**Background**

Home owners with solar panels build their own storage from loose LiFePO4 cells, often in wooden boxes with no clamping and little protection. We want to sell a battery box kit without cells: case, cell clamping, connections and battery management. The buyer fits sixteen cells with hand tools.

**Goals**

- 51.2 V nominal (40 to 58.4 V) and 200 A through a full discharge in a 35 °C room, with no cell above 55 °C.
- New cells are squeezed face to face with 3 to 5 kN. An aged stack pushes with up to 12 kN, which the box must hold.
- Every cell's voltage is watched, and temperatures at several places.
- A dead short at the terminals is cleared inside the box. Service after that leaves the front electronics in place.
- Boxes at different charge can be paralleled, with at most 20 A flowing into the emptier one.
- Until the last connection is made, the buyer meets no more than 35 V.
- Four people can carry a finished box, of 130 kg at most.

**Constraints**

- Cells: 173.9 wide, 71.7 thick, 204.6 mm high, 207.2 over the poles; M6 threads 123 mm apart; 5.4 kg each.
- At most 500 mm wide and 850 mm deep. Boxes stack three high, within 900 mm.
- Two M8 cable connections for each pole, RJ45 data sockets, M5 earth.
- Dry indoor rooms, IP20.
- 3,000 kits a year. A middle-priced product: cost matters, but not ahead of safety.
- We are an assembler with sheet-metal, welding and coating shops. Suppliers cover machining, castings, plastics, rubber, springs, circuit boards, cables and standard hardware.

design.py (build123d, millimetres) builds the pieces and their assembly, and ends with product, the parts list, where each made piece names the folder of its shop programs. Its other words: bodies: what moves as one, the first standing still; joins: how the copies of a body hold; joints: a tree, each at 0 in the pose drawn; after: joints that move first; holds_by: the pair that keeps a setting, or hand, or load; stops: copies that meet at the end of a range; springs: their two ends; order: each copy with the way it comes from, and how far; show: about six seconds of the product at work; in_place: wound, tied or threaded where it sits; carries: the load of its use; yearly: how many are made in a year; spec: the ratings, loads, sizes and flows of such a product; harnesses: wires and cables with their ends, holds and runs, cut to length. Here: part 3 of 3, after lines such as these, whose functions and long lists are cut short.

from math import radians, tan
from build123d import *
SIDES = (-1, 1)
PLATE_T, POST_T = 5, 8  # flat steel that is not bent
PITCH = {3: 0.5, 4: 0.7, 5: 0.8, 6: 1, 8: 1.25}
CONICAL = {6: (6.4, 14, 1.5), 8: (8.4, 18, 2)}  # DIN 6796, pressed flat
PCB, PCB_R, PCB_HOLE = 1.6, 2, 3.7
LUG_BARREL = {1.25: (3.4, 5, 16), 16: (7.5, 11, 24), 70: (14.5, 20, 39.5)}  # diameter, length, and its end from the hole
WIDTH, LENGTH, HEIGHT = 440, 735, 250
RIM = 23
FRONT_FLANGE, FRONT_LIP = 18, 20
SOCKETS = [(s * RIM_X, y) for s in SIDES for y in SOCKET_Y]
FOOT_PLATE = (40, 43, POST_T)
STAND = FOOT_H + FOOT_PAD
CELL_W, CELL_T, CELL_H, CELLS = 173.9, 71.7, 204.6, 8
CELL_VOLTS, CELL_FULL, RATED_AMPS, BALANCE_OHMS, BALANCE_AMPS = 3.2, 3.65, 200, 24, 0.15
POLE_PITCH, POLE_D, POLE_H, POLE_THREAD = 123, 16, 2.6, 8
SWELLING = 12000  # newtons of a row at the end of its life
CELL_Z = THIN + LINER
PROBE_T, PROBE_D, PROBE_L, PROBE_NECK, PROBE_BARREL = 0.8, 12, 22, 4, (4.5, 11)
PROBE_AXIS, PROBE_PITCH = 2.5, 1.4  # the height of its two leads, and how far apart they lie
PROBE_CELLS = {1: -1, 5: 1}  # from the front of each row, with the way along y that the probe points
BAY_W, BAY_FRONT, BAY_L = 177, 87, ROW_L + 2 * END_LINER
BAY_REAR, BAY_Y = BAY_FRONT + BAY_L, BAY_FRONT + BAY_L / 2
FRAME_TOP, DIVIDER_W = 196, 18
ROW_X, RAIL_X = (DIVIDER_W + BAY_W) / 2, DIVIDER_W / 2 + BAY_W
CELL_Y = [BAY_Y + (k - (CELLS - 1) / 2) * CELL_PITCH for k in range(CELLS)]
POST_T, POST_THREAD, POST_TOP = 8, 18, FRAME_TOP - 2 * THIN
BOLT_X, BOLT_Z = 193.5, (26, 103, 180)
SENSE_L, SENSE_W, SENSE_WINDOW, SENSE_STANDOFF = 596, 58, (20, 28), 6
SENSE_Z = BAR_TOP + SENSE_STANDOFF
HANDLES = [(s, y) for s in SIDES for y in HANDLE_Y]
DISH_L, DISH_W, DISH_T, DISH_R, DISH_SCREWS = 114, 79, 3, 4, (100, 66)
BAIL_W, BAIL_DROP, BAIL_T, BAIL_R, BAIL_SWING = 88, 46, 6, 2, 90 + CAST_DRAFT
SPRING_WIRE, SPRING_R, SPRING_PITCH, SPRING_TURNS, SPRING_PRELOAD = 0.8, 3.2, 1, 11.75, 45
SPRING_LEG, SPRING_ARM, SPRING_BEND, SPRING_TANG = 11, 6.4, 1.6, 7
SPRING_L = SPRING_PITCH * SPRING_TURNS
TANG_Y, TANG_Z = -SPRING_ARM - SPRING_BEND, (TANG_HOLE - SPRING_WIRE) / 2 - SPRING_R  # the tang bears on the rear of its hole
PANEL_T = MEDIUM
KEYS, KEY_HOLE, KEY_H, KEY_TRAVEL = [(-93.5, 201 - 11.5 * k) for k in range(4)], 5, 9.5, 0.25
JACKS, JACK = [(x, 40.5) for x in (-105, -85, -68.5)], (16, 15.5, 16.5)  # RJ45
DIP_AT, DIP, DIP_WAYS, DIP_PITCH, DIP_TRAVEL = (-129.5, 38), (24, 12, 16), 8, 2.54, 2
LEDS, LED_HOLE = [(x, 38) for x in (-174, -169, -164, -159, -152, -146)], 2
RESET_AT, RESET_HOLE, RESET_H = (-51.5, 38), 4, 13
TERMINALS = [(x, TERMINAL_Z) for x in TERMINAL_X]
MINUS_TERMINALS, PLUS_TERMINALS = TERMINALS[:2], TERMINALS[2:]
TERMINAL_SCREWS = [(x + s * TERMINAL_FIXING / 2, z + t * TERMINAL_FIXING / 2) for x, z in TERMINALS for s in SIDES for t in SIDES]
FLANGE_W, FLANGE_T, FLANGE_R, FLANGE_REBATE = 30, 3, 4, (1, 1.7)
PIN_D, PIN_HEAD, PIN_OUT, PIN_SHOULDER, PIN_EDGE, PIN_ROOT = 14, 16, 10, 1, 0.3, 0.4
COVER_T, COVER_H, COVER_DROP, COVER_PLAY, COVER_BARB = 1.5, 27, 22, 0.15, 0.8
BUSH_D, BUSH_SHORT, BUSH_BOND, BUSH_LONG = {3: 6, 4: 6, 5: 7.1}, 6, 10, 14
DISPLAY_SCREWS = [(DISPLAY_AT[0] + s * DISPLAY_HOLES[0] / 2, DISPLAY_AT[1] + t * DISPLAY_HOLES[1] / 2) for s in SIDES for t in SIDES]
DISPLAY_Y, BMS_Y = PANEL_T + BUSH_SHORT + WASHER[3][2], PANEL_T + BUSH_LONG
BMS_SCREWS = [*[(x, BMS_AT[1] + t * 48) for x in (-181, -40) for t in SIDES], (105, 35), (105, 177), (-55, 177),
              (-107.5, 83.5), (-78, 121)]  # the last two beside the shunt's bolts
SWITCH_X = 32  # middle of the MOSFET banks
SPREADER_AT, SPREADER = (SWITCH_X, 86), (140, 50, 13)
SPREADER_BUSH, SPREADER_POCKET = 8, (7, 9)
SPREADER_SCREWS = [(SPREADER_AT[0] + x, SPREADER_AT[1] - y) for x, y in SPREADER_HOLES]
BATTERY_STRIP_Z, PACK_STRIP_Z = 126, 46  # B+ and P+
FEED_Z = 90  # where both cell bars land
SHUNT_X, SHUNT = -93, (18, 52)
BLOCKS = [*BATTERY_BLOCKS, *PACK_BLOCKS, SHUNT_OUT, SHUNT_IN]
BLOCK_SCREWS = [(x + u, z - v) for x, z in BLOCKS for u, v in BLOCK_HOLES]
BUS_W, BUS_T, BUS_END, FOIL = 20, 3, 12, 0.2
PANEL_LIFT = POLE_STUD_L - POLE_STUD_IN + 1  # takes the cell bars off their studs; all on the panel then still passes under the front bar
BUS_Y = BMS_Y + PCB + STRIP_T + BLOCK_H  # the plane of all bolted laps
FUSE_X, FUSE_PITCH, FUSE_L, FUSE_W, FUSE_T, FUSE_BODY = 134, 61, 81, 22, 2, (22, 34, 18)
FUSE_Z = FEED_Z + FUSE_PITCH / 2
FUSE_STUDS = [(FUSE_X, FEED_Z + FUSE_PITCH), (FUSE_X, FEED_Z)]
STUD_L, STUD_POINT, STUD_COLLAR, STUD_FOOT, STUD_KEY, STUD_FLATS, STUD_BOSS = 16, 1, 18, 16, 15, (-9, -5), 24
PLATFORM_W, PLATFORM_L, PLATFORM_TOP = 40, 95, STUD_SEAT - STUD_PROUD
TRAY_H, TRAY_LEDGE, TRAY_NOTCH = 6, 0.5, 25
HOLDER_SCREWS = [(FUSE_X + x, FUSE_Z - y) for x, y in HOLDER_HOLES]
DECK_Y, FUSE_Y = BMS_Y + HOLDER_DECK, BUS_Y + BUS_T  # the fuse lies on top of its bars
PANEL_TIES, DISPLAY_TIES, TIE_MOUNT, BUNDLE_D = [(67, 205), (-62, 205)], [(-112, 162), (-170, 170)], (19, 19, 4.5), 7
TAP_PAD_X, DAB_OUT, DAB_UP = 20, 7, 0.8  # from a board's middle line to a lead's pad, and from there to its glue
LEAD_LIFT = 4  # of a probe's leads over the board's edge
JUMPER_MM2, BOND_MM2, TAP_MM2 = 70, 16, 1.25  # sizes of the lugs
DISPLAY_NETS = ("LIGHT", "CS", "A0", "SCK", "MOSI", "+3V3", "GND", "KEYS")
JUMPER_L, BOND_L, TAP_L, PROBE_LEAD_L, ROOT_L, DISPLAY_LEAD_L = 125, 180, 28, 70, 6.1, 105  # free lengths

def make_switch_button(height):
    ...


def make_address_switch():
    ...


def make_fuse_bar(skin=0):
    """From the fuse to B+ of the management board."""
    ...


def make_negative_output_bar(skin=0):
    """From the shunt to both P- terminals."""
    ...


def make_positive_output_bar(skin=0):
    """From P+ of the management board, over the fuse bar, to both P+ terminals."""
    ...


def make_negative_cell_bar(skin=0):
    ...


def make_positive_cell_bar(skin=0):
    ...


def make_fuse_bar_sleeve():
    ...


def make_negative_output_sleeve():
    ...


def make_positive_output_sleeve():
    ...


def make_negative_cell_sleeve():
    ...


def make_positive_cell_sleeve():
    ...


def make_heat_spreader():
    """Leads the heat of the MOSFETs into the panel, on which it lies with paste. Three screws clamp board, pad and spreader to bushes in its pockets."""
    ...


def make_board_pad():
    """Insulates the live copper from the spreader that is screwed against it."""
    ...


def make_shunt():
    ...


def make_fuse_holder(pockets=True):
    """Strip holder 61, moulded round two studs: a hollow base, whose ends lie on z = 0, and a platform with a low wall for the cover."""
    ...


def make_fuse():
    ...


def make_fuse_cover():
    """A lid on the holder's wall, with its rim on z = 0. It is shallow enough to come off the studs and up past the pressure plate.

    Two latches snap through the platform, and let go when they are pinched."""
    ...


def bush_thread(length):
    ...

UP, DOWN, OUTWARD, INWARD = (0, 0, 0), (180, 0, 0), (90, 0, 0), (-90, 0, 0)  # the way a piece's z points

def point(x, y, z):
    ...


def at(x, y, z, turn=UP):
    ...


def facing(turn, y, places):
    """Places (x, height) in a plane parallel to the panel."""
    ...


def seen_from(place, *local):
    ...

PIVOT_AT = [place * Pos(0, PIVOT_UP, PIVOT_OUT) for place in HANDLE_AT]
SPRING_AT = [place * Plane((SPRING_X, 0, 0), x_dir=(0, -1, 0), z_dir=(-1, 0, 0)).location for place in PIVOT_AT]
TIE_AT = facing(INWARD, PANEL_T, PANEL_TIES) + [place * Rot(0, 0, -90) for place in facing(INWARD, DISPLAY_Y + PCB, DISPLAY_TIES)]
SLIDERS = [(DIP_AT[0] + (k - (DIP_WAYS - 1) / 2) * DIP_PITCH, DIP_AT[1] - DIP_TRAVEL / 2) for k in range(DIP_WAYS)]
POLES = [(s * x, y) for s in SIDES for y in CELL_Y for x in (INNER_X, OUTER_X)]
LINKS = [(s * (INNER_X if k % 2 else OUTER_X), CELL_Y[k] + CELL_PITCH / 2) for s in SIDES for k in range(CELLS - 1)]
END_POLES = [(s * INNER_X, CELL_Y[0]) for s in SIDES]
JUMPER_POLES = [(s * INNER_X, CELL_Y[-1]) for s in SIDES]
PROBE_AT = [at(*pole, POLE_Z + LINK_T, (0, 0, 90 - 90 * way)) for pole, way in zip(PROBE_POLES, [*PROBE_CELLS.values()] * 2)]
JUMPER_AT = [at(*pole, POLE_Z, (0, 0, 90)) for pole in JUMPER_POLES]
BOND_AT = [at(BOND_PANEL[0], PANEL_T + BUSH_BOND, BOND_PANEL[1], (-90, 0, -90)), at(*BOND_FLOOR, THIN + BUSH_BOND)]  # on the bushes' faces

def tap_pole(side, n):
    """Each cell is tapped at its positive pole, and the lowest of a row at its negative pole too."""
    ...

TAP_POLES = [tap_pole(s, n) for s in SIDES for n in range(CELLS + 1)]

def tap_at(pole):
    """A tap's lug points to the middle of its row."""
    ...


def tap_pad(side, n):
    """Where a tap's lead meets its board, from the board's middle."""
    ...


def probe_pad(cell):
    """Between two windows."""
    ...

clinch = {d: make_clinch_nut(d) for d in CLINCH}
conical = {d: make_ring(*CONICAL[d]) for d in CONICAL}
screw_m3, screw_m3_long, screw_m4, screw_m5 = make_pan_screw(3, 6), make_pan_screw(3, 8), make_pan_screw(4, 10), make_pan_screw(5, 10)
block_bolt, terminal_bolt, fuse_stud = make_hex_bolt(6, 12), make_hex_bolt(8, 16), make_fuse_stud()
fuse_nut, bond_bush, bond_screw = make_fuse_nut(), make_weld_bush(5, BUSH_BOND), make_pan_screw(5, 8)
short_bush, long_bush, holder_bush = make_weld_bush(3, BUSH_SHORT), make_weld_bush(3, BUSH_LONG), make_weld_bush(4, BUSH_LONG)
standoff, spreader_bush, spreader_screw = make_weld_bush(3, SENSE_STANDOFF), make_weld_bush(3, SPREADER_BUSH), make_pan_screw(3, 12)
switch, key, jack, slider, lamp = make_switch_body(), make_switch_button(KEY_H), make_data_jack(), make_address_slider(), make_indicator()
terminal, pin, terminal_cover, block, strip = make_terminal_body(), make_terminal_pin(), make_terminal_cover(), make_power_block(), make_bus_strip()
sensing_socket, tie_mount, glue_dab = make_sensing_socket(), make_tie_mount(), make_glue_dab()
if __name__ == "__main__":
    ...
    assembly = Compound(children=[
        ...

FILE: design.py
        *[place * screw_m3_long for place in facing(INWARD, BMS_Y + PCB, BMS_SCREWS)],  # BMS screw
        *[place * tie_mount for place in TIE_AT],  # Tie mount
        *[place * spreader_bush for place in facing(INWARD, PANEL_T, SPREADER_SCREWS)],  # Spreader bush
        *[place * spreader_screw for place in facing(INWARD, BMS_Y + PCB, SPREADER_SCREWS)],  # Spreader screw
        *[place * make_heat_spreader() for place in facing(INWARD, PANEL_T, [SPREADER_AT])],  # Heat spreader
        *[place * make_board_pad() for place in facing(OUTWARD, BMS_Y, [SPREADER_AT])],  # Board pad
        *[place * jack for place in facing(OUTWARD, BMS_Y, JACKS)],  # Data jack
        *[place * make_address_switch() for place in facing(OUTWARD, BMS_Y, [DIP_AT])],  # Address switch
        *[place * slider for place in facing(OUTWARD, BMS_Y - DIP[2], SLIDERS)],  # Address slider
        *[place * lamp for place in facing(OUTWARD, BMS_Y, LEDS)],  # Indicator
        *[place * switch for place in facing(OUTWARD, BMS_Y, [RESET_AT])],  # Reset switch
        *[place * make_switch_button(RESET_H) for place in facing(OUTWARD, BMS_Y, [RESET_AT])],  # Reset button
        *[at(SWITCH_X, BMS_Y + PCB, z, INWARD) * strip for z in (BATTERY_STRIP_Z, PACK_STRIP_Z)],  # Bus strip
        at(SHUNT_X, BMS_Y + PCB, (BATTERY_STRIP_Z + FEED_Z) / 2, INWARD) * make_shunt(),  # Shunt-1
        *[place * block for place in facing(INWARD, BUS_Y, BLOCKS)],  # Power block
        *[place * screw_m3_long for place in facing(OUTWARD, BMS_Y, BLOCK_SCREWS)],  # Block screw
        *[place * conical[6] for place in facing(INWARD, BUS_Y + BUS_T, BLOCKS)],  # Block washer
        *[place * block_bolt for place in facing(INWARD, BUS_Y + BUS_T + CONICAL[6][2], BLOCKS)],  # Block bolt
        *[place * terminal for place in facing(OUTWARD, 0, MINUS_TERMINALS)],  # Negative terminal body
        *[place * terminal for place in facing(OUTWARD, 0, PLUS_TERMINALS)],  # Positive terminal body
        *[place * pin for place in facing(OUTWARD, 0, TERMINALS)],  # Terminal pin
        *[place * clinch[3] for place in facing(INWARD, PANEL_T, TERMINAL_SCREWS)],  # Terminal nut
        *[place * screw_m3_long for place in facing(OUTWARD, -FLANGE_T, TERMINAL_SCREWS)],  # Terminal screw
        *[place * conical[8] for place in facing(INWARD, BUS_Y + BUS_T, TERMINALS) + facing(OUTWARD, -PIN_OUT, TERMINALS)],  # Terminal washer
        *[place * terminal_bolt for place in facing(INWARD, BUS_Y + BUS_T + CONICAL[8][2], TERMINALS)],  # Terminal bolt
        *[place * terminal_bolt for place in facing(OUTWARD, -PIN_OUT - CONICAL[8][2], TERMINALS)],  # Terminal bolt
        *[place * terminal_cover for place in facing(OUTWARD, 0, TERMINALS)],  # Terminal cover
        *[place * holder_bush for place in facing(INWARD, PANEL_T, HOLDER_SCREWS)],  # Holder bush
        at(FUSE_X, BMS_Y, FUSE_Z, INWARD) * make_fuse_holder(),  # Fuse holder-1
        *[place * screw_m4 for place in facing(INWARD, DECK_Y, HOLDER_SCREWS)],  # Holder screw
        *[place * fuse_stud for place in facing(INWARD, BUS_Y, FUSE_STUDS)],  # Fuse stud
        *[place * conical[8] for place in facing(INWARD, FUSE_Y + FUSE_T, FUSE_STUDS)],  # Fuse washer
        *[place * fuse_nut for place in facing(INWARD, FUSE_Y + FUSE_T + CONICAL[8][2], FUSE_STUDS)],  # Fuse nut
        at(FUSE_X, FUSE_Y, FUSE_Z, INWARD) * make_fuse(),  # Fuse-1
        at(FUSE_X, BMS_Y + PLATFORM_TOP + TRAY_H, FUSE_Z, INWARD) * make_fuse_cover(),  # Fuse cover-1
        at(0, BUS_Y, 0, OUTWARD) * make_fuse_bar(),  # Fuse bar-1
        at(0, BUS_Y, 0, OUTWARD) * make_negative_output_bar(),  # Negative output bar-1
        at(0, BUS_Y, 0, OUTWARD) * make_positive_output_bar(),  # Positive output bar-1
        at(0, BUS_Y, 0, OUTWARD) * make_negative_cell_bar(),  # Negative cell bar-1
        at(0, BUS_Y, 0, OUTWARD) * make_positive_cell_bar(),  # Positive cell bar-1
        at(0, BUS_Y, 0, OUTWARD) * make_fuse_bar_sleeve(),  # Fuse bar sleeve-1
        at(0, BUS_Y, 0, OUTWARD) * make_negative_output_sleeve(),  # Negative output sleeve-1
        at(0, BUS_Y, 0, OUTWARD) * make_positive_output_sleeve(),  # Positive output sleeve-1
        at(0, BUS_Y, 0, OUTWARD) * make_negative_cell_sleeve(),  # Negative cell sleeve-1
        at(0, BUS_Y, 0, OUTWARD) * make_positive_cell_sleeve(),  # Positive cell sleeve-1
    ])


# ---- The product

BLACK, ORANGE, YELLOW = "#2b2a2f paint", "#f07818 plastic", "#e6dc78 plastic"
ABOVE, BELOW, FRONT, REAR, LEFT, RIGHT = [0, 0, 1], [0, 0, -1], [0, -1, 0], [0, 1, 0], [-1, 0, 0], [1, 0, 0]
CELL = "prismatic LiFePO4 cell 3.2 V 280 Ah with poles tapped M6"
KEY = "tactile switch 6 x 6 x 9.5, surface mount, 1.6 N"
RESET = "tactile switch 6 x 6 x 13, surface mount, 1.6 N"
ADDRESS = "DIP switch 8-way with detents, on a riser socket, 24 V 25 mA"
PAD_GRADE = "ceramic-filled thermal sheet on glass cloth, 3 W/mK, 4 kV"
SHRINK = "heat-shrink sleeve 25 / 12.5, polyolefin, 600 V, 125 C"


def made(folder, material, finish, **more):
    return {"folder": folder, "material": material, "finish": finish, **more}


def bought(name, material, finish, grams, **more):
    return {"bought": name, "material": material, "finish": finish, "grams": grams, **more}


def tapped(d, start, end, x=0, y=0):
    return {"male": False, "d": d, "pitch": PITCH[d], "from": [x, y, start], "to": [x, y, end]}


def copies(name, first, last=None):
    """Copies 1 to first, or first to last."""
    return [f"{name}-{k}" for k in (range(first, last + 1) if last else range(1, first + 1))]


def each(names, other, how):
    return [[name, other, how] for name in names]


def put(names, way=None, travel=30):
    step = {"put": [names] if isinstance(names, str) else names}
    return {**step, "from": way, "travel": travel} if way else step


def group(name, *steps):
    return {"group": name, "steps": list(steps)}


def pressed(joint):
    return [{"move": {joint: travel}, "seconds": 0.2} for travel in (KEY_TRAVEL, 0)]


def on_poles(name, poles):
    return [f"{name}-{POLES.index(pole) + 1}" for pole in poles]


def tap_lugs(poles):
    return [f"Tap lug-{n}" for n, pole in enumerate(TAP_POLES, 1) if pole in poles]


def pole_steps(poles):
    """Tap lugs, conical washers and nuts go on over the conductors."""
    return [put(names, ABOVE) for names in (tap_lugs(poles), on_poles("Pole washer", poles), on_poles("Pole nut", poles))]


def handle_steps(n, side):
    out = [side, 0, 0]
    return [
        group(f"bail {n}", put(f"Handle bail-{n}"), {"put": [f"Handle spring-{n}"], "path": [[0, 10 * side, 0], [-20 * side, 0, 0]]}),
        group(f"handle {n}", put(f"Handle dish-{n}"), put(f"@bail {n}", out), put(f"Handle pin-{n}", FRONT, DISH_L)),
        put(f"@handle {n}", out),
        put(copies("Handle screw", 4 * n - 3, 4 * n), out),
    ]


def row_steps(row):
    """Loads a row from the rear; a pad is stuck to the front of each cell but the last."""
    steps = []
    for k in range(CELLS, 0, -1):
        n = row * CELLS + k
        steps.append(put([f"Cell can-{n}", f"Cell top-{n}"], ABOVE, HEIGHT + 10))
        if k > 1:
            steps.append({"put": [f"Cell pad-{n - row - 1}"], "path": [[0, -10, 0], [0, 0, HEIGHT]]})
    return steps


TERMINAL_BODIES = copies("Negative terminal body", 2) + copies("Positive terminal body", 2)
LINKED_POLES = [pole for pole in POLES if pole not in END_POLES + JUMPER_POLES]
FOOT_PLATES = copies("Front foot plate", 2) + copies("Foot plate", 2)
PANEL_BUSHES = [*copies("Display bush", len(DISPLAY_SCREWS)), *copies("BMS bush", len(BMS_SCREWS)), *copies("Spreader bush", len(SPREADER_SCREWS)),
                *copies("Holder bush", len(HOLDER_SCREWS)), "Bond bush-1"]
FUSE_STACK, BOND_STACK = ("Fuse washer", "Fuse nut"), ("Bond lug", "Bond lock washer", "Bond screw")
SENSING_BOARDS, BOARD_LEADS = ["Sensing board A-1", "Sensing board B-1"], CELLS + 1 + len(PROBE_CELLS)
DABS = {board: copies("Glue dab", row * BOARD_LEADS + 1, (row + 1) * BOARD_LEADS) for row, board in enumerate(SENSING_BOARDS)}
SLEEVES = {"Fuse bar-1": "Fuse bar sleeve-1",
           **{f"{pole} {end} bar-1": f"{pole} {end} sleeve-1" for pole in ("Negative", "Positive") for end in ("output", "cell")}}


def pole_nets(side):
    """Junctions of a row from front to rear: P0 is the string's negative end, P16 its positive."""
    return [f"P{k if side < 0 else 2 * CELLS - k}" for k in range(CELLS + 1)]


def tap_nets(side):
    """The same behind their fuses. Each end of the row jumper has a tap of its own."""
    return [f"C{k}" for k in range(CELLS + 1)] if side < 0 else [*[f"C{2 * CELLS - k}" for k in range(CELLS)], f"C{CELLS}B"]


def probe_nets(side):
    return [f"T{'AB'[side > 0]}{n}{back}" for n in (1, 2) for back in ("", "R")]


def row_socket_nets(side):
    """A sensing board's socket from left to right, as its tracks arrive."""
    left, right = (tap_nets(side)[k::2] for k in (0, 1)[::side])
    return left + probe_nets(side) + right[::-1]


def bms_socket_nets(side):
    """The same wires at the BMS, in rising order. The first thermistor returns to its monitor's ground."""
    taps, (first, _, *second) = tap_nets(side)[::-side], probe_nets(side)
    return [*taps, first, "GND" if side < 0 else taps[0], *second]


def lug_end(lug, place, mm2, on, thread):
    """Where a wire leaves the barrel into which it is crimped."""
    outside, _, end = LUG_BARREL[mm2]
    return {"on": on, "drawn": lug, "after": lug, "by": f"ring M{thread}", "at": seen_from(place, end, 0, outside / 2),
            "out": list(place.x_axis.direction), "row": list(place.z_axis.direction), "mm2": mm2}


def cell_leads(row, side):
    """Nine voltage taps and two thermistor pairs, soldered to a sensing board. A dab of glue takes the pull off each joint."""
    board, ends, holds, runs, wires = SENSING_BOARDS[row], {}, {}, [], []

    def root(name, ref, pad, way):
        x, y, _ = Vector(side * ROW_X, BAY_Y) + Vector(pad) + Vector(way) * DAB_OUT
        ends[name] = {"board": board, "ref": ref, "out": way}
        holds[f"dab at {name}"] = {"by": "glue", "on": board, "at": point(x, y, SENSE_Z + PCB + DAB_UP), "along": way}
        return [f"dab at {name}", ROOT_L, name]

    for n, net in enumerate(pole_nets(side)):
        pole, pad = tap_pole(side, n), tap_pad(side, n)
        ends[f"lug {n}"] = lug_end(*tap_lugs([pole]), tap_at(pole), TAP_MM2, *on_poles("Pole stud", [pole]), 6)
        runs.append([f"lug {n}", TAP_L, *root(f"pad {n}", f"W{n + 1}", pad, RIGHT if pad[0] > 0 else LEFT)])
        wires.append([net, f"lug {n}.1", f"pad {n}.1", "AWG22 silicone red", BALANCE_AMPS])
    for n, k in enumerate(PROBE_CELLS, 1):
        ends[f"probe {n}"] = {"on": f"Temperature probe-{2 * row + n}", "by": "lead", "out": [0, PROBE_CELLS[k], 0], "row": RIGHT,
                              "pitch": PROBE_PITCH, "at": seen_from(PROBE_AT[2 * row + n - 1], 0, PROBE_L, PROBE_AXIS)}
        over_edge = point(side * ROW_X - SENSE_W / 2, BAY_Y + probe_pad(k)[1], SENSE_Z + PCB + LEAD_LIFT)
        runs.append([f"probe {n}", PROBE_LEAD_L, over_edge, *root(f"probe pad {n}", f"J{n + 1}", probe_pad(k), LEFT)])
        wires += [[net, f"probe {n}.{pin}", f"probe pad {n}.{pin}", "AWG26 black", 0.001]
                  for pin, net in enumerate(probe_nets(side)[2 * n - 2:2 * n], 1)]
    return {"name": f"Cell leads {'AB'[row]}", "after": "Temperature probe-1", "ends": ends, "holds": holds, "runs": runs, "wires": wires}

def sensing_harness(row, side, way):
    """Tied to the panel on the bench, and plugged into its row once the row jumper is bolted."""
    letter, order = "AB"[row], row_socket_nets(side)
    keyed, nets = f"marked {letter}, and by length", zip(tap_nets(side)[::-side] + probe_nets(side), bms_socket_nets(side))
    holds = {f"tie {n}": {"tie": f"Tie mount-{n}", "at": seen_from(place, 0, 0, TIE_MOUNT[2] + BUNDLE_D / 2), "along": LEFT if n <= len(PANEL_TIES) else BELOW}
             for n, place in enumerate(TIE_AT, 1) if f"tie {n}" in way}
    return {"name": f"Sensing harness {letter}", "after": "Fuse cover-1",
            "ends": {"row": {"board": SENSING_BOARDS[row], "ref": "J1", "out": FRONT, "keyed": keyed, "after": on_poles("Pole nut", JUMPER_POLES)[row]},
                     "bms": {"board": "BMS board-1", "ref": f"J{row + 1}", "keyed": keyed}},
            "holds": holds, "runs": [{"via": ["row", *way, "bms"], "cover": "braid"}],
            "wires": [[net if net == there else f"{net}>{there}", f"row.{order.index(net) + 1}", f"bms.{pin}",
                       "AWG26 " + {1: "black", CELLS + 1: "red"}.get(pin, "white"), BALANCE_AMPS] for pin, (net, there) in enumerate(nets, 1)]}


product = {
    "name": "Stackable 51.2 V LiFePO4 battery box kit",
    "yearly": 3000,
    "pieces": {
        "Case body": made("case_body", "steel DC01", BLACK),
        "Rear wall": made("rear_wall", "steel DC01", BLACK),
        "Front bar": made("front_bar", "steel DC01", BLACK),
        "Socket seat": made("socket_seat", "mild steel S235", BLACK),
        "Corner post": made("corner_post", "mild steel S235", BLACK),
        "Post cap": made("post_cap", "mild steel S235", BLACK),
        "Socket ring": made("socket_ring", "mild steel S235", BLACK),
        "Corner ring": made("corner_ring", "steel DC01", BLACK),
        "Foot": made("foot", "free-cutting steel 11SMnPb30", "blackened steel"),
        "Foot plate": made("foot_plate", "mild steel S235", BLACK, threads=[tapped(6, FOOT_PLATE[2], 0)]),
        "Front foot plate": made("front_foot_plate", "mild steel S235", BLACK, threads=[tapped(6, FOOT_PLATE[2], 0)]),
        "Foot pad": made("foot_pad", "rubber EPDM", "black rubber"),
        "Handle dish": made("handle_dish", "zinc", "chrome"),
        "Handle bail": made("handle_bail", "zinc", "chrome"),
        "Handle pin": made("handle_pin", "spring steel 54SiCr6", "blackened steel"),  # oil-hardened wire, straightened
        "Handle spring": made("handle_spring", "stainless spring steel 301", "stainless steel"),
        "Divider": made("divider", "structural steel S355", BLACK),
        "Divider cheek": made("divider_cheek", "structural steel S355", BLACK),
        "Divider post": made("divider_post", "mild steel S235", BLACK, threads=[tapped(6, 0, -POST_THREAD, 0, z) for z in BOLT_Z]),
        "Side rail": made("side_rail", "steel DC01", BLACK),
        "Rail post": made("rail_post", "mild steel S235", BLACK,
                          threads=[tapped(6, POST_T / 2, -POST_T / 2, BOLT_X - RAIL_X, z - BOLT_Z[1]) for z in BOLT_Z]),
        "Abutment": made("abutment", "mild steel S235", BLACK),
        "Abutment rib": made("abutment_rib", "mild steel S235", BLACK),
        "Abutment stay": made("abutment_stay", "mild steel S235", BLACK),
        "Abutment beam": made("abutment_beam", "mild steel S235", BLACK),
        "Pressure plate": made("pressure_plate", "mild steel S235", BLACK),
        "Plate stiffener": made("plate_stiffener", "mild steel S235", BLACK),
        "Plate strap": made("plate_strap", "mild steel S235", BLACK),
        "Hold down bar": made("hold_down_bar", "mild steel S235", BLACK),
        "Bar edging": made("bar_edging", "rubber EPDM", "black rubber"),
        "Bar cushion": made("bar_cushion", "foam", "black foam"),  # a soft grade, 9 kPa at a quarter, for 15 N a cell
        "Floor liner": made("floor_liner", "G10 laminate", YELLOW),
        "Side liner": made("side_liner", "G10 laminate", YELLOW),
        "End liner": made("end_liner", "G10 laminate", YELLOW),
        "Cell pad": made("cell_pad", "foam", "black foam"),  # a grade of 0.1 to 0.16 MPa at a third, for 3 to 5 kN a row
        "Series link": made("series_link", "copper ETP", "nickel"),
        "Sensing board A": made("sensing_board_a", "FR4", "green"),
        "Sensing board B": made("sensing_board_b", "FR4", "green"),
        "Front panel": made("front_panel", "steel DC01", BLACK),
        "Display board": made("display_board", "FR4", "green"),
        "BMS board": made("bms_board", "FR4", "blue"),
        "Heat spreader": made("heat_spreader", "aluminium 6061-T6", "aluminium"),
        "Board pad": made("board_pad", "silicone", "grey rubber", grade=PAD_GRADE),
        "Bus strip": made("bus_strip", "copper ETP", "tin"),
        "Power block": made("power_block", "brass C360", "tin"),
        "Negative terminal body": made("terminal_body", "PA6-GF30 V0", "black plastic"),
        "Positive terminal body": made("terminal_body", "PA6-GF30 V0", ORANGE),
        "Terminal pin": made("terminal_pin", "copper ETP", "tin"),
        "Terminal cover": made("terminal_cover", "PC V0", "clear"),
        "Fuse holder": made("fuse_holder", "PBT-GF30 V0", "black plastic"),
        "Fuse stud": made("fuse_stud", "free-cutting steel 11SMnPb30", "tin", threads=[{**tapped(8, STUD_L, BUS_T), "male": True}]),
        "Fuse cover": made("fuse_cover", "PC V0", "clear"),
        "Fuse bar": made("fuse_bar", "copper ETP", "tin"),
        "Negative output bar": made("negative_output_bar", "copper ETP", "tin"),
        "Positive output bar": made("positive_output_bar", "copper ETP", "tin"),
        "Negative cell bar": made("negative_cell_bar", "laminated busbar copper", "tin"),
        "Positive cell bar": made("positive_cell_bar", "laminated busbar copper", "tin"),
        "Fuse bar sleeve": bought(f"{SHRINK}, 60 long", "LDPE", ORANGE, 2, flexible=True),
        "Negative output sleeve": bought(f"{SHRINK}, 110 long", "LDPE", ORANGE, 3, flexible=True),
        "Positive output sleeve": bought(f"{SHRINK}, 170 long", "LDPE", ORANGE, 5, flexible=True),
        "Negative cell sleeve": bought(f"{SHRINK}, 245 long", "LDPE", ORANGE, 7, flexible=True),
        "Positive cell sleeve": bought(f"{SHRINK}, 285 long", "LDPE", ORANGE, 8, flexible=True),
        "Cell can": bought(CELL, "aluminium case, blue film", "blue plastic", 5352,
                           threads=[tapped(6, CELL_H + POLE_H, CELL_H + POLE_H - POLE_THREAD, s * POLE_PITCH / 2) for s in SIDES]),
        "Cell top": bought(CELL, "PC", "#25262b plastic", 4),
        "Temperature probe": bought("NTC thermistor 10k in a ring lug M6, with leads", "copper", "tin", 2),
        "Display": bought("graphic LCD 128 x 64, chip on glass, backlit, 78 x 52, 3.3 V 0.2 W", "glass", "#3c5690 plastic", 34),
        "Key switch": bought(KEY, "PA6", "black plastic", 0.25),
        "Key button": bought(KEY, "acetal (POM)", "#5a4038 plastic", 0.09),
        "Reset switch": bought(RESET, "PA6", "black plastic", 0.25),
        "Reset button": bought(RESET, "acetal (POM)", "black plastic", 0.13),
        "Address switch": bought(ADDRESS, "PBT", "#d8282c plastic", 4),
        "Address slider": bought(ADDRESS, "acetal (POM)", "white plastic", 0.02),
        "Data jack": bought("RJ45 jack 8P8C, shielded, top entry", "PBT", "nickel", 4, inside="black plastic"),
        "Indicator": bought("LED 3 mm green 2 V 5 mA, on a spacer", "epoxy", "#3c6a50 plastic", 0.2),
        "Sensing socket": bought("JST XH 13 header, side entry", "PA6", "white plastic", 2),
        "Glue dab": bought("staking glue for electronics, yellow, UL 94 V-0, 0.2 ml", "silicone", YELLOW, 0.3),
        "Tie mount": bought("self-adhesive cable tie mount 19 x 19", "PA6", "white plastic", 0.8),
        "Shunt": bought("current sensing shunt 0.1 milliohm 200 A, with pierced ends", "copper", "copper", 16),
        "Fuse": bought("strip fuse 400 A 80 V DC, sand-filled ceramic body, breaks 20 kA, 61 between M8 studs", "copper", "tin", 55),
        "Display bush": bought("weld bush ISO 13918 IT M3 x 6", "mild steel S235", BLACK, 1, threads=[tapped(3, BUSH_SHORT, BUSH_SHORT - bush_thread(BUSH_SHORT))]),
        "Bar standoff": bought("weld bush ISO 13918 IT M3 x 6", "mild steel S235", BLACK, 1, threads=[tapped(3, SENSE_STANDOFF, SENSE_STANDOFF - bush_thread(SENSE_STANDOFF))]),
        "Spreader bush": bought("weld bush ISO 13918 IT M3 x 8", "mild steel S235", BLACK, 1.4, threads=[tapped(3, SPREADER_BUSH, SPREADER_BUSH - bush_thread(SPREADER_BUSH))]),
        "BMS bush": bought("weld bush ISO 13918 IT M3 x 14", "mild steel S235", BLACK, 2.7, threads=[tapped(3, BUSH_LONG, BUSH_LONG - bush_thread(BUSH_LONG))]),
        "Holder bush": bought("weld bush ISO 13918 IT M4 x 14", "mild steel S235", BLACK, 2.3, threads=[tapped(4, BUSH_LONG, BUSH_LONG - bush_thread(BUSH_LONG))]),
        "Bond bush": bought("weld bush ISO 13918 IT M5 x 10, copper plated", "mild steel S235", "copper", 1.9, threads=[tapped(5, BUSH_BOND, BUSH_BOND - bush_thread(BUSH_BOND))]),
        "Jumper lug": bought(f"bare ring terminal {JUMPER_MM2} mm2, M6", "copper, tinned", "tin", 28),
        "Bond lug": bought(f"bare ring terminal {BOND_MM2} mm2, M5", "copper, tinned", "tin", 5),
        "Tap lug": bought("bare ring terminal RNB 1.25-6 for AWG 22 to 16, M6", "copper, tinned", "tin", 0.9),
        "Pole nut": bought("flange nut M6, smooth, class 8, zinc plated, DIN 6923", "steel, class 8", "zinc steel", 3.8, threads=[tapped(6, 0, 6)]),
        "Pole washer": bought("conical spring washer M6, DIN 6796", "spring steel", "zinc steel", 1.4),
        "Block washer": bought("conical spring washer M6, DIN 6796", "spring steel", "zinc steel", 1.4),
        "Terminal washer": bought("conical spring washer M8, DIN 6796", "spring steel", "zinc steel", 3.1),
        "Fuse washer": bought("conical spring washer M8, DIN 6796", "spring steel", "zinc steel", 3.1),
        "Earth lock washer": bought("spring lock washer M5, DIN 127 B, 5.1 x 9.2 x 1.2", "zinc steel", "zinc steel", 0.36),
        "Bond lock washer": bought("spring lock washer M5, DIN 127 B, 5.1 x 9.2 x 1.2", "zinc steel", "zinc steel", 0.36),
        "Rim nut": {"bought": "CLINCH M4"},
        "Panel nut": {"bought": "CLINCH M4"},
        "Handle nut": {"bought": "CLINCH M4"},
        "Bar nut": {"bought": "CLINCH M5"},
        "Earth nut": {"bought": "CLINCH M5"},
        "Terminal nut": {"bought": "CLINCH M3"},
        "Foot screw": {"bought": "ISO4762 M6x16"},  # set with thread locker
        "Handle screw": {"bought": "ISO10642 M4x8", "finish": "stainless steel"},
        "Plate bolt": {"bought": "ISO4762 M6x25", "finish": "blackened steel"},  # class 8.8 or better
        "Plate washer": {"bought": "ISO7089 M6", "finish": "blackened steel"},
        "Pole stud": {"bought": "ISO4026 M6x20", "finish": "stainless steel"},
        "Bar screw": {"bought": "ISO4762 M5x10", "finish": "zinc steel"},
        "Bar washer": {"bought": "ISO7089 M5"},
        "Sensing screw": {"bought": "ISO7045 M3x6"},
        "Panel screw": {"bought": "ISO10642 M4x10", "finish": "blackened steel"},
        "Earth screw": {"bought": "ISO7045 M5x10"},
        "Earth washer": {"bought": "ISO7089 M5"},
        "Bond screw": {"bought": "ISO7045 M5x8"},
        "Display washer": {"bought": "ISO7089 M3"},
        "Display screw": {"bought": "ISO7045 M3x6"},
        "BMS screw": {"bought": "ISO7045 M3x8"},
        "Spreader screw": {"bought": "ISO7045 M3x12"},  # set with thread locker
        "Block screw": {"bought": "ISO7045 M3x8"},  # set with thread locker
        "Block bolt": {"bought": "ISO4017 M6x12"},
        "Terminal screw": {"bought": "ISO7045 M3x8", "finish": "blackened steel"},
        "Terminal bolt": {"bought": "ISO4017 M8x16"},
        "Holder screw": {"bought": "ISO7045 M4x10"},
        "Fuse nut": {"bought": "ISO4032 M8"},  # 12 N m
    },
    "bodies": {
        "case": ["Case body-1"],
        **{f"bail {n}": [f"Handle bail-{n}"] for n in range(1, len(HANDLES) + 1)},
        **{f"button {n}": [f"Key button-{n}"] for n in range(1, len(KEYS) + 1)},
        **{f"slider {n}": [f"Address slider-{n}"] for n in range(1, DIP_WAYS + 1)},
        "reset button": ["Reset button-1"],
    },
    "joins": [
        # Stitch and plug welds, made in a jig before coating
        *each(["Rear wall-1", "Front bar-1", "Abutment-1", "Divider-1", "Divider cheek-1"], "Case body-1", "weld"),
        *each(copies("Socket seat", 2) + copies("Corner post", 2) + FOOT_PLATES, "Case body-1", "weld"),
        *each(copies("Side rail", 4) + copies("Rail post", 2) + copies("Abutment rib", 2), "Case body-1", "weld"),
        *[[f"Corner post-{n}", other, "weld"] for n in (1, 2) for other in (f"Post cap-{n}", f"Foot plate-{n}", "Rear wall-1")],
        *each(["Abutment-1"] + copies("Abutment rib", 2), "Abutment beam-1", "weld"),
        *each(["Divider-1", "Divider cheek-1"] + copies("Side rail", 4) + copies("Abutment rib", 2), "Abutment-1", "weld"),
        *each(["Divider-1", "Divider cheek-1"], "Divider post-1", "weld"),
        ["Divider cheek-1", "Divider-1", "weld"],
        *[[plate, other, "weld"] for plate, other in zip(FOOT_PLATES, copies("Rail post", 2) + ["Rear wall-1"] * 2)],
        *each(copies("Side rail", 2) + ["Socket seat-1"], "Rail post-1", "weld"),
        *each(copies("Side rail", 3, 4) + ["Socket seat-2"], "Rail post-2", "weld"),
        *[[f"Abutment stay-{n}", other, "weld"] for n in (1, 2) for other in ("Abutment-1", f"Corner post-{n}")],
        *each(copies("Plate strap", 3) + copies("Plate stiffener", 2), "Pressure plate-1", "weld"),
        *[[f"Plate stiffener-{n}", strap, "weld"] for n in (1, 2) for strap in copies("Plate strap", n, n + 1)],
        # TIG seams all round each socket's wall
        *[[f"{ring}-{n}", other, "weld"] for ring, floor in (("Socket ring", "Socket seat"), ("Corner ring", "Post cap"))
          for n in (1, 2) for other in (f"{floor}-{n}", "Case body-1")],
        # Stud welds
        *each(PANEL_BUSHES, "Front panel-1", "weld"),
        *each(copies("Bar standoff", 6), "Hold down bar-1", "weld"),
        *each(copies("Bar standoff", 7, 12), "Hold down bar-2", "weld"),
        ["Bond bush-2", "Case body-1", "weld"],
        # Self-clinching nuts hold by a knurl and an undercut into which the sheet flows, not by a press fit
        *each(copies("Rim nut", 10) + copies("Panel nut", 8) + copies("Handle nut", 16), "Case body-1", "press"),
        *each(copies("Rim nut", 11, 14), "Rear wall-1", "press"),
        *each(copies("Rim nut", 15, 16) + copies("Panel nut", 9, 10), "Front bar-1", "press"),
        *each(copies("Bar nut", 4), "Pressure plate-1", "press"),
        *each(copies("Bar nut", 5, 8), "Abutment-1", "press"),
        *each(copies("Terminal nut", 16) + ["Earth nut-1"], "Front panel-1", "press"),
        # Self-adhesive pads, edging and tie mounts; a cell pad sticks to one cell only
        *[[f"Foot pad-{n}", f"Foot-{n}", "glue"] for n in range(1, len(SOCKETS) + 1)],
        *[[f"Cell pad-{row * (CELLS - 1) + k}", f"Cell can-{row * CELLS + k + 1}", "glue"] for row in (0, 1) for k in range(1, CELLS)],
        *each(copies("Bar edging", 2) + copies("Bar cushion", 2), "Hold down bar-1", "glue"),
        *each(copies("Bar edging", 3, 4) + copies("Bar cushion", 3, 4), "Hold down bar-2", "glue"),
        *each(copies("Tie mount", 2), "Front panel-1", "glue"),
        *each(copies("Tie mount", 3, 4), "Display board-1", "glue"),
        # The upright liners stand on the floor liner, between cells and frame
        *each(copies("Side liner", 2) + ["End liner-1", "End liner-3"], "Floor liner-1", "rests"),
        *each(copies("Side liner", 3, 4) + ["End liner-2", "End liner-4"], "Floor liner-2", "rests"),
        # Boards
        *[[f"Sensing socket-{n}", board, "solder"] for n, board in enumerate(SENSING_BOARDS, 1)],
        *[[dab, board, "glue"] for board, dabs in DABS.items() for dab in dabs],
        *each(["Display-1"] + copies("Key switch", 4), "Display board-1", "solder"),
        *each(["Address switch-1", "Reset switch-1", "Shunt-1"] + copies("Data jack", 3) + copies("Indicator", 6) + copies("Bus strip", 2), "BMS board-1", "solder"),
        *each(copies("Power block", 3), "Bus strip-1", "solder"),
        *each(copies("Power block", 4, 6), "Bus strip-2", "solder"),
        *each(copies("Power block", 7, 8), "Shunt-1", "solder"),
        # Terminals and fuse
        ["Fuse cover-1", "Fuse holder-1", "snap"],
        *[["Fuse holder-1", stud, "overmould"] for stud in copies("Fuse stud", 2)],
        *[[body, f"Terminal pin-{n}", "overmould"] for n, body in enumerate(TERMINAL_BODIES, 1)],
        *[[f"Terminal cover-{n}", body, "snap"] for n, body in enumerate(TERMINAL_BODIES, 1)],
    ],
    "joints": [
        *[{"name": f"handle {n}", "type": "hinge", "on": "case", "moves": f"bail {n}", "at": list(place.position), "axis": [0, -side, 0], "range": [0, BAIL_SWING]}
          for n, (place, (side, _)) in enumerate(zip(PIVOT_AT, HANDLES), 1)],
        *[{"name": f"key {n}", "type": "slide", "on": "case", "moves": f"button {n}", "at": point(x, 0, z), "axis": REAR, "range": [0, KEY_TRAVEL]}
          for n, (x, z) in enumerate(KEYS, 1)],
        *[{"name": f"address {n}", "type": "slide", "on": "case", "moves": f"slider {n}", "at": point(x, 0, z), "axis": ABOVE, "range": [0, DIP_TRAVEL],
           "holds_by": [f"Address slider-{n}", "Address switch-1"]} for n, (x, z) in enumerate(SLIDERS, 1)],
        {"name": "reset", "type": "slide", "on": "case", "moves": "reset button", "at": point(RESET_AT[0], BMS_Y - RESET_H, RESET_AT[1]), "axis": REAR, "range": [0, KEY_TRAVEL]},
    ],
    "stops": [{"joint": f"handle {n}", "at": angle, "between": [f"Handle bail-{n}", f"Handle dish-{n}"]}
              for n in range(1, len(HANDLES) + 1) for angle in (0, BAIL_SWING)],
    "springs": [{"copy": f"Handle spring-{n}", "from": ["case", seen_from(place, SPRING_R, -SPRING_LEG, 0)],
                 "to": [f"bail {n}", seen_from(place, -TANG_Y, -SPRING_R, SPRING_L + SPRING_BEND + SPRING_TANG)]} for n, place in enumerate(SPRING_AT, 1)],
    "order": [
        # The maker's part: weldment, feet and handles
        put("Case body-1"),
        put(copies("Rim nut", 10), BELOW),
        put(copies("Panel nut", 8), REAR),
        put(copies("Handle nut", 8), RIGHT),
        put(copies("Handle nut", 9, 16), LEFT),
        put(FOOT_PLATES + ["Bond bush-2"], ABOVE),
        *[group(f"seat {n}", put(f"Socket seat-{n}"), put(f"Socket ring-{n}", ABOVE)) for n in (1, 2)],
        put("@seat 1", RIGHT, 60),
        put("@seat 2", LEFT, 60),
        group("divider", put("Divider-1"), put("Divider post-1", RIGHT), put("Divider cheek-1", RIGHT)),
        group("abutment", put("Abutment-1"), put(copies("Bar nut", 5, 8), BELOW),
              put(copies("Abutment rib", 2) + copies("Abutment stay", 2), REAR), put("Abutment beam-1", REAR)),
        {"put": ["@abutment"], "path": [[0, 0, POST_T + 1], [0, 80, 0]]},
        put(copies("Side rail", 2), RIGHT, 60),
        put(copies("Side rail", 3, 4), LEFT, 60),
        put("Rail post-1", RIGHT, 60),
        put("Rail post-2", LEFT, 60),
        put("@divider", ABOVE, HEIGHT),
        *[group(f"post {n}", put(f"Corner post-{n}"), put(f"Post cap-{n}", ABOVE), put(f"Corner ring-{n}", ABOVE)) for n in (1, 2)],
        *[put(f"@post {n}", REAR, 60) for n in (1, 2)],
        group("rear wall", put("Rear wall-1"), put(copies("Rim nut", 11, 14), BELOW)),
        put("@rear wall", REAR),
        group("front bar", put("Front bar-1"), put(copies("Rim nut", 15, 16), BELOW), put(copies("Panel nut", 9, 10), REAR)),
        put("@front bar", FRONT),
        put(copies("Foot", 4), BELOW),
        put(copies("Foot screw", 4), BELOW),
        put(copies("Foot pad", 4), BELOW),
        *[step for n, (side, _) in enumerate(HANDLES, 1) for step in handle_steps(n, side)],
        # The buyer's part: liners, cells, clamping and links
        *[{"put": [f"Floor liner-{n}"], "path": [[0, 0, FRAME_TOP], [-side * RIM, 0, 0], [0, 0, 60]]} for n, side in enumerate(SIDES, 1)],
        put(copies("End liner", 3, 4), ABOVE, HEIGHT),
        put(copies("Side liner", 4), ABOVE, HEIGHT),
        *row_steps(0),
        *row_steps(1),
        {"put": copies("End liner", 2), "path": [[0, -15, 0], [0, 0, FRONT_LIP], [0, -BAY_FRONT, 0]]},
        group("pressure plate", put("Pressure plate-1"), put(copies("Bar nut", 4), BELOW),
              put("Plate strap-2", FRONT), put(copies("Plate stiffener", 2), FRONT), put(["Plate strap-1", "Plate strap-3"], FRONT)),
        {"put": ["@pressure plate"], "path": [[0, -50, 0], [0, 0, 15], [0, -60, 0]]},
        put(copies("Plate washer", 9), FRONT),
        put(copies("Plate bolt", 9), FRONT),
        put(copies("Pole stud", len(POLES)), ABOVE),
        put(copies("Series link", len(LINKS)), ABOVE),
        *[step for n, board in enumerate(SENSING_BOARDS, 1) for step in (
            group(f"sensing {n}", put(board), put(f"Sensing socket-{n}", ABOVE), {"put": DABS[board], "in_place": "poured"}),
            group(f"bar {n}", put(f"Hold down bar-{n}"), put(copies("Bar standoff", 6 * n - 5, 6 * n), ABOVE),
                  put(copies("Bar edging", 2 * n - 1, 2 * n) + copies("Bar cushion", 2 * n - 1, 2 * n), BELOW),
                  put(f"@sensing {n}", ABOVE), put(copies("Sensing screw", 6 * n - 5, 6 * n), ABOVE)),
            put(f"@bar {n}", ABOVE, 70))],
        put(copies("Bar washer", 8), ABOVE),
        put(copies("Bar screw", 8), ABOVE),
        put(copies("Temperature probe", 4), ABOVE),
        *pole_steps(LINKED_POLES),
        # The front panel, built up on the bench
        group("display", put("Display board-1"), put("Display-1", FRONT), put(copies("Tie mount", 3, 4), REAR),
              *[put([f"Key switch-{n}", f"Key button-{n}"], FRONT) for n in range(1, len(KEYS) + 1)]),
        *[group(f"strip {n}", put(f"Bus strip-{n}"), put(copies("Power block", 3 * n - 2, 3 * n), REAR)) for n in (1, 2)],
        group("shunt", put("Shunt-1"), put(copies("Power block", 7, 8), REAR)),
        group("bms", put("BMS board-1"), put("@strip 1", REAR), put("@strip 2", REAR), put("@shunt", REAR),
              put(copies("Block screw", len(BLOCK_SCREWS)), FRONT),
              put(copies("Data jack", 3) + copies("Indicator", 6), FRONT), put(["Address switch-1"] + copies("Address slider", DIP_WAYS), FRONT),
              put(["Reset switch-1", "Reset button-1"], FRONT)),
        # Fuse holder and terminal bodies are moulded round their studs and pins, and each sleeve is slid over its bar and shrunk
        group("fuse holder", put(copies("Fuse stud", 2)), put("Fuse holder-1", FRONT, 50)),
        *[group(f"terminal {n}", put(f"Terminal pin-{n}"), put(body, REAR, 50)) for n, body in enumerate(TERMINAL_BODIES, 1)],
        *[group(f"sleeved {bar}", put(bar), {"put": [sleeve], "in_place": "threaded"}) for bar, sleeve in SLEEVES.items()],
        group("panel", put("Front panel-1"),
              put(PANEL_BUSHES, REAR),
              put(copies("Terminal nut", 16) + ["Earth nut-1"], REAR),
              put(copies("Tie mount", 2), REAR),
              put(copies("Display washer", 4), REAR), put("@display", REAR), put(copies("Display screw", 4), REAR),
              put("Heat spreader-1", REAR), put("Board pad-1", REAR), put("@bms", REAR),
              put(copies("Spreader screw", len(SPREADER_SCREWS)) + copies("BMS screw", len(BMS_SCREWS)), REAR),
              *[put(f"@terminal {n}", FRONT, 50) for n in range(1, len(TERMINALS) + 1)],
              put(copies("Terminal screw", 16), FRONT),
              put("@fuse holder", REAR), put(copies("Holder screw", 2), REAR),
              *[put(f"@sleeved {bar}", REAR, 40) for bar in ("Fuse bar-1", "Negative output bar-1", "Positive output bar-1")],
              put(copies("Block washer", 7) + copies("Terminal washer", 4), REAR), put(copies("Block bolt", 7) + copies("Terminal bolt", 4), REAR),
              *[put(f"@sleeved {bar}", REAR, 40) for bar in ("Negative cell bar-1", "Positive cell bar-1")],
              put("Block washer-8", REAR), put("Block bolt-8", REAR),
              put("Fuse-1", REAR), *[put(copies(name, 2), REAR) for name in FUSE_STACK], put("Fuse cover-1", REAR, 40),
              *[put(f"{name}-1", REAR) for name in BOND_STACK]),
        # The panel comes in raised, and is lowered with its cell bars over the end poles' studs while the rows are not yet joined
        {"put": ["@panel"], "path": [[0, 0, PANEL_LIFT], [0, -160, 0]]},
        *[put(f"{name}-2", ABOVE, HEIGHT) for name in BOND_STACK],  # screwed down while the panel still stands 100 before the case
        put(copies("Panel screw", 10), FRONT),
        *pole_steps(END_POLES),
        # The row jumper is the service break: last on, first off
        put(copies("Jumper lug", 2), ABOVE),
        *pole_steps(JUMPER_POLES),
        put(copies("Terminal washer", 5, 8) + ["Earth washer-1"], FRONT),
        put("Earth lock washer-1", FRONT),
        put(copies("Terminal bolt", 5, 8) + ["Earth screw-1"], FRONT),
        put(copies("Terminal cover", 4), FRONT),
    ],
    # Supply: sixteen cells in series, 51.2 V (40 to 58.4), 200 A. Plus runs through the 400 A fuse and the BMS's MOSFETs to P+,
    # minus through the shunt to P-, all on bars. The BMS draws its own 3.3 V, 0.3 A from cells or charger; it switches itself off
    # when a cell is empty, and the reset key or a charger wakes it. Its limiter charges at 10 A from a fuller box.
    # The limiter's inlet and outlet each have a 16 A fuse. The 400 A fuse clears short circuits only: overloads are the BMS's,
    # and, should its MOSFETs fail, those of the kit's 250 A DC breaker, which breaks both ways and which the installer must fit.
    # Cell taps and four thermistors: cell leads, sensing boards, sensing harnesses A and B. Display and keys: display harness.
    # Jacks, lamps, address and reset switches stand on the BMS board.
    # Earth: from the site to the panel's M5 screw, and by the bonding lead to the case. The screw's seat, both bond bushes,
    # the panel's countersinks, the heat spreader's seat and the seats of the lid's screws are masked when coating.
    "harnesses": [
        {"name": "Row jumper", "after": "Jumper lug-1",
         "ends": {end: {**lug_end(lug, place, JUMPER_MM2, stud, 6), "amps": 270}
                  for end, lug, place, stud in zip("ab", copies("Jumper lug", 2), JUMPER_AT, on_poles("Pole stud", JUMPER_POLES))},
         "runs": [["a", JUMPER_L, "b"]],
         "wires": [[f"P{CELLS}", "a.1", "b.1", f"{JUMPER_MM2} mm2 silicone black", RATED_AMPS]]},
        {"name": "Bonding lead", "after": "Bond lug-1",
         "ends": {end: lug_end(f"Bond lug-{n}", BOND_AT[n - 1], BOND_MM2, f"Bond bush-{n}", 5) for n, end in enumerate(("panel", "case"), 1)},
         "runs": [["panel", BOND_L, point(182, 30, 120), point(195, 50, 60), "case"]],
         "wires": [["PE", "panel.1", "case.1", f"{BOND_MM2} mm2 green-yellow"]]},
        *[cell_leads(row, side) for row, side in enumerate(SIDES)],
        sensing_harness(0, -1, [135, point(-130, 48, 220), "tie 4", 90, point(-174, 42, 125)]),
        sensing_harness(1, 1, [110, point(ROW_X, 35, 225), "tie 1", 131, "tie 2", 95, point(-98, 20, 206), "tie 3", 148, point(-120, 42, 115), point(-162, 50, 68)]),
        {"name": "Display harness", "after": "BMS screw-1",
         "ends": {"lcd": {"board": "Display board-1", "ref": "J1"}, "bms": {"board": "BMS board-1", "ref": "J3"}},
         "runs": [["lcd", DISPLAY_LEAD_L, "bms"]],
         "wires": [[net, f"lcd.{pin}", f"bms.{pin}", "AWG26 " + {"+3V3": "red", "GND": "black"}.get(net, "white"), 0.1]
                   for pin, net in enumerate(DISPLAY_NETS, 1)]},
    ],
    "show": [
        {"move": {f"handle {n}": BAIL_SWING for n in range(1, len(HANDLES) + 1)}, "seconds": 2},
        {"move": {f"address {n}": DIP_TRAVEL for n in range(1, DIP_WAYS + 1)}, "seconds": 0.5},
        *pressed("reset"),
        {"light": True, "seconds": 0.5},
        *[step for n in range(1, len(KEYS) + 1) for step in pressed(f"key {n}")],
        {"move": {f"handle {n}": 0 for n in range(1, len(HANDLES) + 1)}, "seconds": 2},
    ],
    "carries": [{"on": copies("Socket seat", 2) + copies("Post cap", 2), "newtons": 2400}],  # two more boxes with their lids on top
    "spec": {
        "size": [WIDTH + 2 * DISH_T, LENGTH + COVER_H, HEIGHT + STAND],
        "grams": 113000,  # an estimate: 27 kg of kit and 86 kg of cells
        "volts": 51.2, "amps": 200, "watts": 10240, "cooling": "natural air",
        "ka": 10, "watts_lost": 250,  # estimates: full cells drive 9.3 kA through the box's own 6.25 milliohms
        "ip": 20,  # of the case with its lid on; the terminals' covers are open toward their cables
        # A quarter of the weight on each bail. A row's swelling acts on its whole end face, and is given at its middle
        "loads": [*[{"joint": f"handle {n}", "newtons": 300} for n in range(1, len(HANDLES) + 1)],
                  *[{"on": "Pressure plate-1", "newtons": SWELLING, "way": FRONT, "at": point(s * ROW_X, BAY_FRONT, CELL_Z + CELL_H / 2)} for s in SIDES]],
        "mates": [
            ["Cell can-1", "prismatic 280", point(-ROW_X, CELL_Y[0], CELL_Z), ABOVE],
            ["Floor liner-1", "prismatic bay 280", point(-ROW_X, CELL_Y[0], CELL_Z), ABOVE],
            ["Fuse-1", "strip fuse 61"],
            ["Fuse stud-1", "strip holder 61", point(FUSE_X, FUSE_Y, FUSE_Z), REAR],
            *[[bolt, "stud M8"] for bolt in copies("Terminal bolt", 5, 8)],
        ],
    },
}
